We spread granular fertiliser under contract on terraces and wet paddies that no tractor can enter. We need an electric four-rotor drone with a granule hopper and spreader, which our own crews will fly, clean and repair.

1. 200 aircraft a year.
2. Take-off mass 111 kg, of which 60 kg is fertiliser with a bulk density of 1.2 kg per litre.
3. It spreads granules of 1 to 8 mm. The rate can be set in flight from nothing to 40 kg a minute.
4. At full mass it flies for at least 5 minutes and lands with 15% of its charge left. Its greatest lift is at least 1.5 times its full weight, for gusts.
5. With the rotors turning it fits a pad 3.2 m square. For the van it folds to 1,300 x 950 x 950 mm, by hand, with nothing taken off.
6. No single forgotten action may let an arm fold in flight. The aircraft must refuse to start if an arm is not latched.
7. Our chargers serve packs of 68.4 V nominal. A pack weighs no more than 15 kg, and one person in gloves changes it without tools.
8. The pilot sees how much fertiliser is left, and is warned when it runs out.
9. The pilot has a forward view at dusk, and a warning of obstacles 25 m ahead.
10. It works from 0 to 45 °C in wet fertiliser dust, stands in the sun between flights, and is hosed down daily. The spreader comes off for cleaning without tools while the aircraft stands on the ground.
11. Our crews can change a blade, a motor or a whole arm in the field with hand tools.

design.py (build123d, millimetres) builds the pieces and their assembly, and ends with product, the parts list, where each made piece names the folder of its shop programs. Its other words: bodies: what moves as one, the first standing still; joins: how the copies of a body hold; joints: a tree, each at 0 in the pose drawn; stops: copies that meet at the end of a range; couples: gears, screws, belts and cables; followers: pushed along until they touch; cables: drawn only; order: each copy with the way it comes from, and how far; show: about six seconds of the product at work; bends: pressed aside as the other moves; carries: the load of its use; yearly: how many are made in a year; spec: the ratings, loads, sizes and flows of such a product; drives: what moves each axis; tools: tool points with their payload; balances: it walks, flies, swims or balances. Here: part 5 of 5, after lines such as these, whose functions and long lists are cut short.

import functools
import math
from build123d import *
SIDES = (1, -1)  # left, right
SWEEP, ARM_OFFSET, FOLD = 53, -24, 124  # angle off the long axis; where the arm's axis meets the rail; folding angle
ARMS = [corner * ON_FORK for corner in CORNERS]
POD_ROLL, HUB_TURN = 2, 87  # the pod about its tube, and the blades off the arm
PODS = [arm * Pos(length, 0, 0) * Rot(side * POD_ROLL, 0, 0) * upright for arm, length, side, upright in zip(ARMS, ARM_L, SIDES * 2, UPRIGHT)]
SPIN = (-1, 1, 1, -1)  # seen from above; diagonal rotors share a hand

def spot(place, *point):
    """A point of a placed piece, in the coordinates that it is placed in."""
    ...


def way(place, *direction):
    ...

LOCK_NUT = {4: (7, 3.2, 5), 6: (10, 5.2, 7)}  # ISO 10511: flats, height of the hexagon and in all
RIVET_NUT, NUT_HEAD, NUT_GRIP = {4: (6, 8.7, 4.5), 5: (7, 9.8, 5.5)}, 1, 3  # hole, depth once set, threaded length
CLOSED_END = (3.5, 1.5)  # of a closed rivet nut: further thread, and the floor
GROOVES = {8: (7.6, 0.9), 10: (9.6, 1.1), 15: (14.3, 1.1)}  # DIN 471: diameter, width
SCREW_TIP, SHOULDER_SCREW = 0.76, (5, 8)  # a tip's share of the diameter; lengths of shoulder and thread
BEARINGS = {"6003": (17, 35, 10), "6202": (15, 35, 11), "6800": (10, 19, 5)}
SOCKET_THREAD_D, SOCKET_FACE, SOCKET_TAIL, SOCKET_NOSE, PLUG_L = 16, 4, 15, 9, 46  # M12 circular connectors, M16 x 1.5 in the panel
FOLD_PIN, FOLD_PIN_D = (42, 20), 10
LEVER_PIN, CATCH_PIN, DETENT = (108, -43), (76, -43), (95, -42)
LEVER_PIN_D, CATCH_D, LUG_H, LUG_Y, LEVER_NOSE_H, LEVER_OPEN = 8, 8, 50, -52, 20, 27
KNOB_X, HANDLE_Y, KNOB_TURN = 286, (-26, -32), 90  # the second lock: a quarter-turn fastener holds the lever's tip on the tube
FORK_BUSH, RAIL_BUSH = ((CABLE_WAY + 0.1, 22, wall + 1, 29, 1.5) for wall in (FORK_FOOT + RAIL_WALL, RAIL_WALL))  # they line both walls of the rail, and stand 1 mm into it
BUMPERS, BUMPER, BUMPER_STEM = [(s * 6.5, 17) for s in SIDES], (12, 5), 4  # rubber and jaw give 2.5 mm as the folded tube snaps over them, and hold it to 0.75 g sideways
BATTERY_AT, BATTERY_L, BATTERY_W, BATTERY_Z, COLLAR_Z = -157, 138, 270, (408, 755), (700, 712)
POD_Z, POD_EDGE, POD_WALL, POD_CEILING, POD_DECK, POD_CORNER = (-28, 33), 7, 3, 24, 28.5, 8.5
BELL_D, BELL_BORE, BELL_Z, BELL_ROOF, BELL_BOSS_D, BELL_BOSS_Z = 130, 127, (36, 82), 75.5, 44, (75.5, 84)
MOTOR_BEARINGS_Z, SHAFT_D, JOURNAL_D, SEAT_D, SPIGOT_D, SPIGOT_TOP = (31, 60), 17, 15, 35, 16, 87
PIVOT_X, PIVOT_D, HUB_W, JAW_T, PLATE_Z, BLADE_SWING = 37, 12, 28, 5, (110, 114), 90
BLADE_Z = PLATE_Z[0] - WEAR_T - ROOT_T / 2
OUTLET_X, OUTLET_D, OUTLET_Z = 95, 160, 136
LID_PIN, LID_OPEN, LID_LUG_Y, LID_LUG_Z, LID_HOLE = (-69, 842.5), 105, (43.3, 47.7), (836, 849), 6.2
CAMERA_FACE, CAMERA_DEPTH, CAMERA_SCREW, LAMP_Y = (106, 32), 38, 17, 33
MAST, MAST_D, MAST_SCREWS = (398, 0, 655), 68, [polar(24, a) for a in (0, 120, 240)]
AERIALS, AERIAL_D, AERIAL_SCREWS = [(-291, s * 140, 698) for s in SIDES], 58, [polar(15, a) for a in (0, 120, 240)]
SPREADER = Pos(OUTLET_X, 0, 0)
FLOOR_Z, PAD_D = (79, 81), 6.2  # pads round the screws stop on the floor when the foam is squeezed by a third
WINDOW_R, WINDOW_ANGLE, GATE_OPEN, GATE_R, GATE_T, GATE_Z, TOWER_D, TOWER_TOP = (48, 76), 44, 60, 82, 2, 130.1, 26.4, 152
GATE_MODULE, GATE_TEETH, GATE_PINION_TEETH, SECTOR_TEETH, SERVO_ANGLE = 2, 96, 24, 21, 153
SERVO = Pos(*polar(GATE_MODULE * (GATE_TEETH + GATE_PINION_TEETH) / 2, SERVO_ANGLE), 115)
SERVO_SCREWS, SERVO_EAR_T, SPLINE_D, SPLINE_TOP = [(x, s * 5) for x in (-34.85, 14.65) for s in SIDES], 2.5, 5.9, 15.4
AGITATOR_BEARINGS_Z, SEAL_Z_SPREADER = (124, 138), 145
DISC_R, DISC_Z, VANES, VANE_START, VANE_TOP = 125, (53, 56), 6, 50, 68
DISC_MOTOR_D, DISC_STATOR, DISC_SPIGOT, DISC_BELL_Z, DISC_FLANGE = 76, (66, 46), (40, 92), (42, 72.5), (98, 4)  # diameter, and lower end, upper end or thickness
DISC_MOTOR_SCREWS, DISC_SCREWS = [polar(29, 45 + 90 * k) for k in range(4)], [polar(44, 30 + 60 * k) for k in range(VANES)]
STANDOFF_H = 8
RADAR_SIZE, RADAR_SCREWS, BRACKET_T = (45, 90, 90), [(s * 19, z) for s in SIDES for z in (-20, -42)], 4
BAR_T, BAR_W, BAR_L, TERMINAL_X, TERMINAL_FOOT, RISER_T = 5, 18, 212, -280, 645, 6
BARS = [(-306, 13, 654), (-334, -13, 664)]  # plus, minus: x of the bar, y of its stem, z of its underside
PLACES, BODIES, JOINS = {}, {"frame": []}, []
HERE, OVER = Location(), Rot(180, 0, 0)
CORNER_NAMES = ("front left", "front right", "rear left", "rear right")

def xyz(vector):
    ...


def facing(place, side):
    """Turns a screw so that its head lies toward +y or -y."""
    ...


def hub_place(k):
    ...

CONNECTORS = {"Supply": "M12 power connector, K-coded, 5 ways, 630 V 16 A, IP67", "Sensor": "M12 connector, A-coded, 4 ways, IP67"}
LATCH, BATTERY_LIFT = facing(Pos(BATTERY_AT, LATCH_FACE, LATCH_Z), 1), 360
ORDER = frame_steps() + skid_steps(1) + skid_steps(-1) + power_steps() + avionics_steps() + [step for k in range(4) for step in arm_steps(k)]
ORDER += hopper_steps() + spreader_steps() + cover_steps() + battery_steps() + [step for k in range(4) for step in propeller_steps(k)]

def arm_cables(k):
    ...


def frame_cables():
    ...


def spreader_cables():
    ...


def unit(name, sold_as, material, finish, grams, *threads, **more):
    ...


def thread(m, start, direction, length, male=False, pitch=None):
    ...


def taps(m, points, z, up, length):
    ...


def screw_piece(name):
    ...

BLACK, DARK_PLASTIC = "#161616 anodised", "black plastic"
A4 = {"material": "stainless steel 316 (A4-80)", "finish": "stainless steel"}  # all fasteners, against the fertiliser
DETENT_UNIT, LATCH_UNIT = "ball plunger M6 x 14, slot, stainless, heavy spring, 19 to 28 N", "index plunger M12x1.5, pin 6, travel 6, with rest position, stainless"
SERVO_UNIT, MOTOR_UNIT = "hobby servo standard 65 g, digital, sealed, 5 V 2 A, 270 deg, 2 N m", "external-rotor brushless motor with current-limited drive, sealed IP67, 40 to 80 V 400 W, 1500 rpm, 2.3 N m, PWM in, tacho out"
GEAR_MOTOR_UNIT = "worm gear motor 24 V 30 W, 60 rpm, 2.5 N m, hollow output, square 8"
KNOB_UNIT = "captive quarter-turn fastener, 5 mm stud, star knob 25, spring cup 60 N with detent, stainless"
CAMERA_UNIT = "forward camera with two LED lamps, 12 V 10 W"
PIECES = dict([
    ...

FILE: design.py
    *(unit(name, f"blind rivet nut M{m}, {head} head, {'closed' if closed else 'open'} end, sheet 1.5-3, stainless A4", "stainless steel 316", "stainless steel", grams,
           *taps(m, [(0, 0)], RIVET_NUT[m][2] - RIVET_NUT[m][1], -1, RIVET_NUT[m][2] + CLOSED_END[0] * closed))
      for name, m, head, closed, grams in (("Rivet nut M4", 4, "countersunk", False, 1.1), ("Rivet nut M5", 5, "countersunk", False, 1.6), ("Rim nut", 5, "flat", False, 2),
                                           ("Neck nut", 4, "flat", True, 2.1))),
    unit("Shear pin", "slotted spring pin ISO 13337, 8 x 32, stainless", "stainless spring steel 301", "stainless steel", 4.2),  # its slot is left out
    *(unit(name, f"flanged nylon cable bush for a 25 mm hole, 25 x 22 x {sizes[2]}", "PA6", DARK_PLASTIC, grams) for name, sizes, grams in (("Fork bush", FORK_BUSH, 2), ("Rail bush", RAIL_BUSH, 1))),
    unit("Pod lens", "panel light pipe with head, for a 4 mm hole, 6 long", "PC", "clear", 0.13),
    unit("Knuckle liner", "rubber tube 22 x 19, EPDM, cut to length", "rubber", "black rubber", 4),
    unit("Lock knob", KNOB_UNIT, "PA6 and stainless steel", DARK_PLASTIC, 8), unit("Lock cup", KNOB_UNIT, "stainless steel", "stainless steel", 4),
    unit("Lock receptacle", "bond-in cam receptacle for a 5 mm quarter-turn stud, 13 mm hole", "stainless steel", "stainless steel", 3),
    *(unit(f"Thumb screw M4x{length}", f"knurled thumb screw DIN 464 M4 x {length}, stainless A4", "stainless steel 316", "stainless steel", grams, thread(4, (0, 0, 0), (0, 0, -1), length, True))
      for length, grams in ((8, 8), (20, 9))),
    *(unit(f"{name} socket", f"{kind}, panel half, M16 x 1.5", "nickel-plated brass", "nickel", 22, thread(SOCKET_THREAD_D, (0, 0, 0), (0, 0, -1), SOCKET_TAIL, True, 1.5),
           thread(12, (0, 0, SOCKET_FACE), (0, 0, 1), SOCKET_NOSE, True, 1)) for name, kind in CONNECTORS.items()),
    *(unit(f"{name} plug", f"{kind}, cable half", "PA6 and nickel-plated brass", DARK_PLASTIC, 24, thread(12, (0, 0, 0), (0, 0, 1), SOCKET_NOSE + 1, False, 1)) for name, kind in CONNECTORS.items()),
    unit("Socket nut", "lock nut M16x1.5, 19 across flats", "nickel-plated brass", "nickel", 3.5, thread(SOCKET_THREAD_D, (0, 0, 0), (0, 0, 1), 4, False, 1.5)),
    unit("Empty sensor", "capacitive level sensor M12x1.5, 24 V", "PBT", DARK_PLASTIC, 14, thread(12, (0, 0, 0), (0, 0, -1), 12, True, 1.5)),
    unit("Panel nut", "nylon lock nut M12x1.5, 17 across flats", "PA6", DARK_PLASTIC, 0.7, thread(12, (0, 0, 0), (0, 0, 1), 4, False, 1.5)),
    unit("Servo case", SERVO_UNIT, "pa6, glass-filled", DARK_PLASTIC, 63.8),
    unit("Servo output", SERVO_UNIT, "brass", "brass", 1.2, *taps(3, [(0, 0)], SPLINE_TOP, -1, 5)),
    unit("Disc motor", MOTOR_UNIT, "aluminium, electrical steel and copper", BLACK, 400, *taps(4, DISC_MOTOR_SCREWS, FLOOR_Z[0], -1, 8)),
    unit("Disc motor bell", MOTOR_UNIT, "aluminium, with magnets", BLACK, 220, *taps(4, DISC_SCREWS, DISC_Z[1], 1, DISC_FLANGE[1])),
    unit("Agitator motor", GEAR_MOTOR_UNIT, "zinc and steel", "zinc steel", 350), unit("Agitator output", GEAR_MOTOR_UNIT, "steel", "steel", 30),
    unit("Shaft seal", "rotary shaft seal 10 x 22 x 7, type A, nbr", "rubber", "black rubber", 4.6),
    *(unit(f"Circlip {d}", f"shaft circlip DIN 471 {d} x {width - 0.1:g}, groove {groove} x {width}, stainless", "stainless spring steel 301", "stainless steel", grams, flexible=True)
      for (d, (groove, width)), grams in zip(GROOVES.items(), (0.24, 0.34, 0.67))),
    unit("Grommet", "rubber grommet for a 25 mm hole, 25 x 21, 3 mm panel", "rubber", "black rubber", 2, flexible=True),
    unit("Small grommet", "slit rubber grommet for a 12 mm hole, 12 x 4.5, 3 mm panel", "rubber", "black rubber", 0.9, flexible=True),
    unit("Lead grommet", "rubber grommet for a 16 mm hole, 16 x 12, 3 mm panel", "rubber", "black rubber", 1, flexible=True),
    unit("Bumper", "push-in rubber stem bumper, head 12 x 5, 70 Shore A, for a 4 mm hole", "rubber", "black rubber", 0.8),
    unit("Lid pivot", "shoulder screw 6 x 5, M4 x 8, low head, stainless", "stainless steel", "stainless steel", 3.5, thread(4, (0, 0, -SHOULDER_SCREW[0]), (0, 0, -1), SHOULDER_SCREW[1], True)),
    unit("Standoff", "hexagon standoff M3 x 8, male-female, brass", "brass", "brass", 1.7, *taps(3, [(0, 0)], STANDOFF_H, -1, 6), thread(3, (0, 0, 0), (0, 0, -1), 6, True)),
    unit("Flight controller", "flight controller with IMU on dampers, compass, RTK receiver and radio link, 3 CAN, 4 PWM, 12 V 9 W, sealed finned case", "aluminium", BLACK, 260),
    unit("Camera", CAMERA_UNIT, "aluminium", DARK_PLASTIC, 130, *taps(4, [(s * CAMERA_SCREW, 0) for s in SIDES], -CAMERA_DEPTH, 1, 8)), unit("Lamp", CAMERA_UNIT, "glass", "white plastic", 2),
    unit("Radar", "obstacle radar, 24 GHz, 30 m, 12 V 6 W", "PC", "#2c2c2c plastic", 230, *(thread(4, (-RADAR_SIZE[0], y, z), (1, 0, 0), 9) for y, z in RADAR_SCREWS)),
    unit("Nose antenna", "radio link antenna 2.4 and 5.8 GHz, 66 x 81", "ASA", "#505050 plastic", 110, *taps(3, MAST_SCREWS, 0, 1, 8)),
    unit("Tail antenna", "helical RTK satellite antenna, 47 x 49", "ASA", "#c4c4c4 plastic", 40, *taps(3, AERIAL_SCREWS, 0, 1, 8)),
    unit("Battery", "lithium battery 18S 68.4 V 30 Ah with switch, precharge, fuse, protection board, thermistor and CAN", "lithium cells in a PC-ABS case", "#484848 plastic", 13500),
    unit("Battery socket", "blade battery socket, keyed, floating contacts, 80 V 400 A, 600 A for 30 s, 3 signal contacts", "PA6-GF30 and copper", DARK_PLASTIC, 210, *(thread(6, (TERMINAL_X, y, z), (0, 0, -1), 9) for _, y, z in BARS)),
    unit("Latch body", LATCH_UNIT, "stainless steel", "stainless steel", 16, thread(12, (0, 0, -1), (0, 0, -1), 19, True, 1.5)),
    unit("Latch pin", LATCH_UNIT, "stainless pin with a pa6 knob", "black", 16),
    unit("Cable lug", "copper tube lug 10 mm2, M5, tinned", "copper", "tin", 4.5),
    unit("Converter", "DC-DC converter, 40 to 90 V in, 24 V 4 A out, current-limited, potted", "aluminium", BLACK, 70),
    unit("Fuse block", "bolt-on fuse block, 80 V, 3 A + 3 A + 15 A, with minus link", "PA6-GF30 and copper", DARK_PLASTIC, 25),
    *((f"Bearing {size} {ring} ring", {"bought": f"BEARING {size}", "material": "stainless steel 440C, with rubber seals" + " and C4 play" * (BEARINGS[size][1] == SEAT_D)}) for size in BEARINGS for ring in ("outer", "inner")),
    *((f"Lock nut M{m}", {"bought": f"ISO10511 M{m}", **A4}) for m in LOCK_NUT),
    ("Magnet", {"bought": "MAGNET 12x3"}), ("Lock magnet", {"bought": "MAGNET 5x2"}), ("Key pin", {"bought": "ISO2338 4x12", **A4}),
    *(screw_piece(name) for name in PLACES if " screw " in name and "Thumb" not in name),
])


def joint(name, on, place, kind="hinge", **more):
    return {"name": name, "type": kind, "on": on, "moves": name, "at": xyz(place.position), "axis": xyz(way(place, 0, 0, 1)), **more}


JOINTS, STOPS, DRIVES, FOLLOWERS, BENDS = [], [], [], [], []
for k, name in enumerate(CORNER_NAMES):
    n, arm, lever, knob, rotor = k + 1, f"{name} arm", f"{name} lever", f"{name} knob", f"{name} rotor"
    tube, hook = (f"Front tube-{n}", f"Front hook-{n}") if k < 2 else (f"Rear tube-{n - 2}", f"Rear hook-{n - 2}")
    blades = {f"{name} blade 1": BLADE_SWING, f"{name} blade 2": -BLADE_SWING}
    parked = {rotor: 2 * (HUB_TURN - 90)} if SPIN[k] < 0 else {}  # turns the folded blades away from the hopper
    JOINTS += [joint(arm, "frame", ARMS[k] * Pos(*FOLD_PIN), range=[0, FOLD], after={knob: KNOB_TURN, lever: LEVER_OPEN, **blades, **parked}, holds_by=[f"Lever-{n}", f"Catch pin-{n}"]),
               joint(lever, arm, ARMS[k] * Pos(*LEVER_PIN) * OVER, range=[0, LEVER_OPEN], after={knob: KNOB_TURN}, holds_by=[f"Lock knob-{n}", f"Lock receptacle-{n}"]),
               joint(knob, lever, PLACES["Lock knob"][k], range=[0, KNOB_TURN], holds_by=[f"Lock cup-{n}", f"Lock knob-{n}"]),
               joint(f"{name} detent", arm, PLACES["Detent ball"][k] * OVER, "slide", range=[0, 1]),
               joint(rotor, arm, PODS[k] * Pos(0, 0, BELL_ROOF) * (HERE if SPIN[k] > 0 else OVER))]
    STOPS += [{"joint": arm, "at": 0, "between": [f"Knuckle-{n}", f"Fork-{n}"]}, {"joint": arm, "at": FOLD, "between": [tube, hook]},
              {"joint": lever, "at": 0, "between": [f"Lever-{n}", f"Lock receptacle-{n}"]}, {"joint": lever, "at": LEVER_OPEN, "between": [f"Lever-{n}", f"Knuckle-{n}"]}]
    FOLLOWERS.append({"joint": f"{name} detent", "between": [f"Detent ball-{n}", f"Lever-{n}"], "toward": -1})
    BENDS += [[f"Bumper-{(1, 5, 3, 7)[k] + j}", tube] for j in range(len(BUMPERS))]
    DRIVES.append({"joint": rotor, "by": [f"Stator-{n}", f"Magnet ring-{n}"], "rated": 17, "peak": 25, "speed": 3200 * 6, "brake": False})
    for j, blade in enumerate(blades):
        copy = BODIES[blade][0]
        pivot = hub_place(k) * Rot(0, 0, 180 * j) * Pos(PIVOT_X, 0, BLADE_Z)
        JOINTS.append(joint(blade, rotor, pivot, range=[-BLADE_SWING, BLADE_SWING], holds_by=[f"Wear washer-{4 * k + 2 * j + 1}", copy]))
        STOPS += [{"joint": blade, "at": s * BLADE_SWING, "between": [copy, f"Blade hub-{n}"]} for s in SIDES]
JOINTS += [joint("lid", "frame", facing(Pos(LID_PIN[0], 0, LID_PIN[1]), -1), range=[0, LID_OPEN], holds_by="hand"),  # shut, its magnets hold it, and open, its weight
           joint("battery latch", "frame", LATCH, "slide", range=[0, 6]),
           joint("battery", "frame", Pos(BATTERY_AT, 0, COLLAR_Z[0]), "slide", range=[0, BATTERY_LIFT], comes_out=True, after={"battery latch": 6}, holds_by=["Latch pin-1", "Battery-1"]),
           joint("gate", "frame", SPREADER * Pos(0, 0, GATE_Z), range=[0, GATE_OPEN]), joint("gate servo", "frame", SPREADER * SERVO),
           joint("disc", "frame", SPREADER * Pos(0, 0, DISC_Z[1])), joint("agitator", "frame", SPREADER * Pos(0, 0, AGITATOR_BEARINGS_Z[1]))]
STOPS += [{"joint": "lid", "at": 0, "between": ["Magnet-1", "Rim-1"]}, {"joint": "lid", "at": LID_OPEN, "between": ["Lid-1", "Rim-1"]}, {"joint": "battery", "at": 0, "between": ["Battery-1", "Battery guide-1"]}]
DRIVES += [{"joint": "disc", "by": ["Disc motor-1", "Disc motor bell-1"], "rated": 2.3, "peak": 2.8, "speed": 1500 * 6, "brake": False},
           {"joint": "agitator", "by": ["Agitator motor-1", "Agitator output-1"], "rated": 2.5, "peak": 4, "speed": 60 * 6, "brake": False},
           {"joint": "gate", "by": ["Servo case-1", "Servo output-1"], "rated": 4, "peak": 7, "speed": 60, "brake": False}]

# Supply rails:
#   68.4 V, 260 A in loaded hover and 550 A for seconds: battery (switch, precharge, fuse, protection; the switch cuts all drives) - socket - two bars - a 10 mm2 pair to each motor controller - three phases to its stator.
#   68.4 V, 15 A fuse: fuse block - payload pair - supply plug - the disc motor's own drive (6.2 A, limited to 7.5 A) and the spreader's converter.
#   24 V, 4 A, in the spreader: payload board, which drives the agitator (limited to 2 A) and measures its current, makes 5 V for the gate servo, sets and reads the disc's speed and reads the empty sensor.
#   24 V, 4 A, twice: two 3 A fuses - two converters - feeds A and B - a diode each on the hub board, so that either carries the avionics; no motor hangs on them.
#   12 V, 1 A, from the hub board: flight controller alone. 12 V, 2 A, on a fuse of its own: camera and lamps, radar, four lock sensors. 5 V, 0.1 A: three load cells.
#   CAN 1 runs in and out of each motor controller in turn, with a PWM line to each as a second throttle; CAN 2 joins battery, radar and hub board; CAN 3 the spreader alone.
#   Each antenna has a coaxial lead to the flight controller. No axis has a brake or an encoder.
CABLES = [lead for k in range(4) for lead in arm_cables(k)] + frame_cables() + spreader_cables()

ROTORS = [f"{name} rotor" for name in CORNER_NAMES]
product = {
    "name": "Agricultural quadcopter with granule spreader",
    "yearly": 200,
    "pieces": PIECES,
    "bodies": BODIES,
    "joins": JOINS,
    "joints": JOINTS,
    "stops": STOPS,
    "couples": [{"follows": "gate servo", "drive": "gate", "ratio": -GATE_TEETH / GATE_PINION_TEETH, "between": ["Gate pinion-1", "Gate-1"]}],
    "followers": FOLLOWERS,
    "bends": BENDS,
    "drives": DRIVES,
    "tools": [{"on": "Hopper-1", "at": [OUTLET_X, 0, 500], "payload_kg": 60}],
    "balances": True,
    "cables": CABLES,
    "order": ORDER,
    "show": [{"move": {"lid": 95}, "seconds": 0.8}, {"move": {"lid": 0}, "seconds": 0.8},
             {"move": {**{rotor: 540 for rotor in ROTORS}, "disc": 360, "agitator": 30}, "seconds": 1.5},
             {"move": {**{rotor: 2160 for rotor in ROTORS}, "disc": 1800, "agitator": 180, "gate": GATE_OPEN}, "seconds": 3, "steady": True}],
    "carries": [{"on": ["Hopper-1"], "newtons": 590}],
    "spec": {"grams": 51000, "volts": 68.4,
             "loads": [{"on": "Pod-3", "newtons": 500, "way": xyz(way(PODS[2], 0, 0, 1)), "at": xyz(spot(PODS[2], 0, 0, POD_DECK))}]},
}
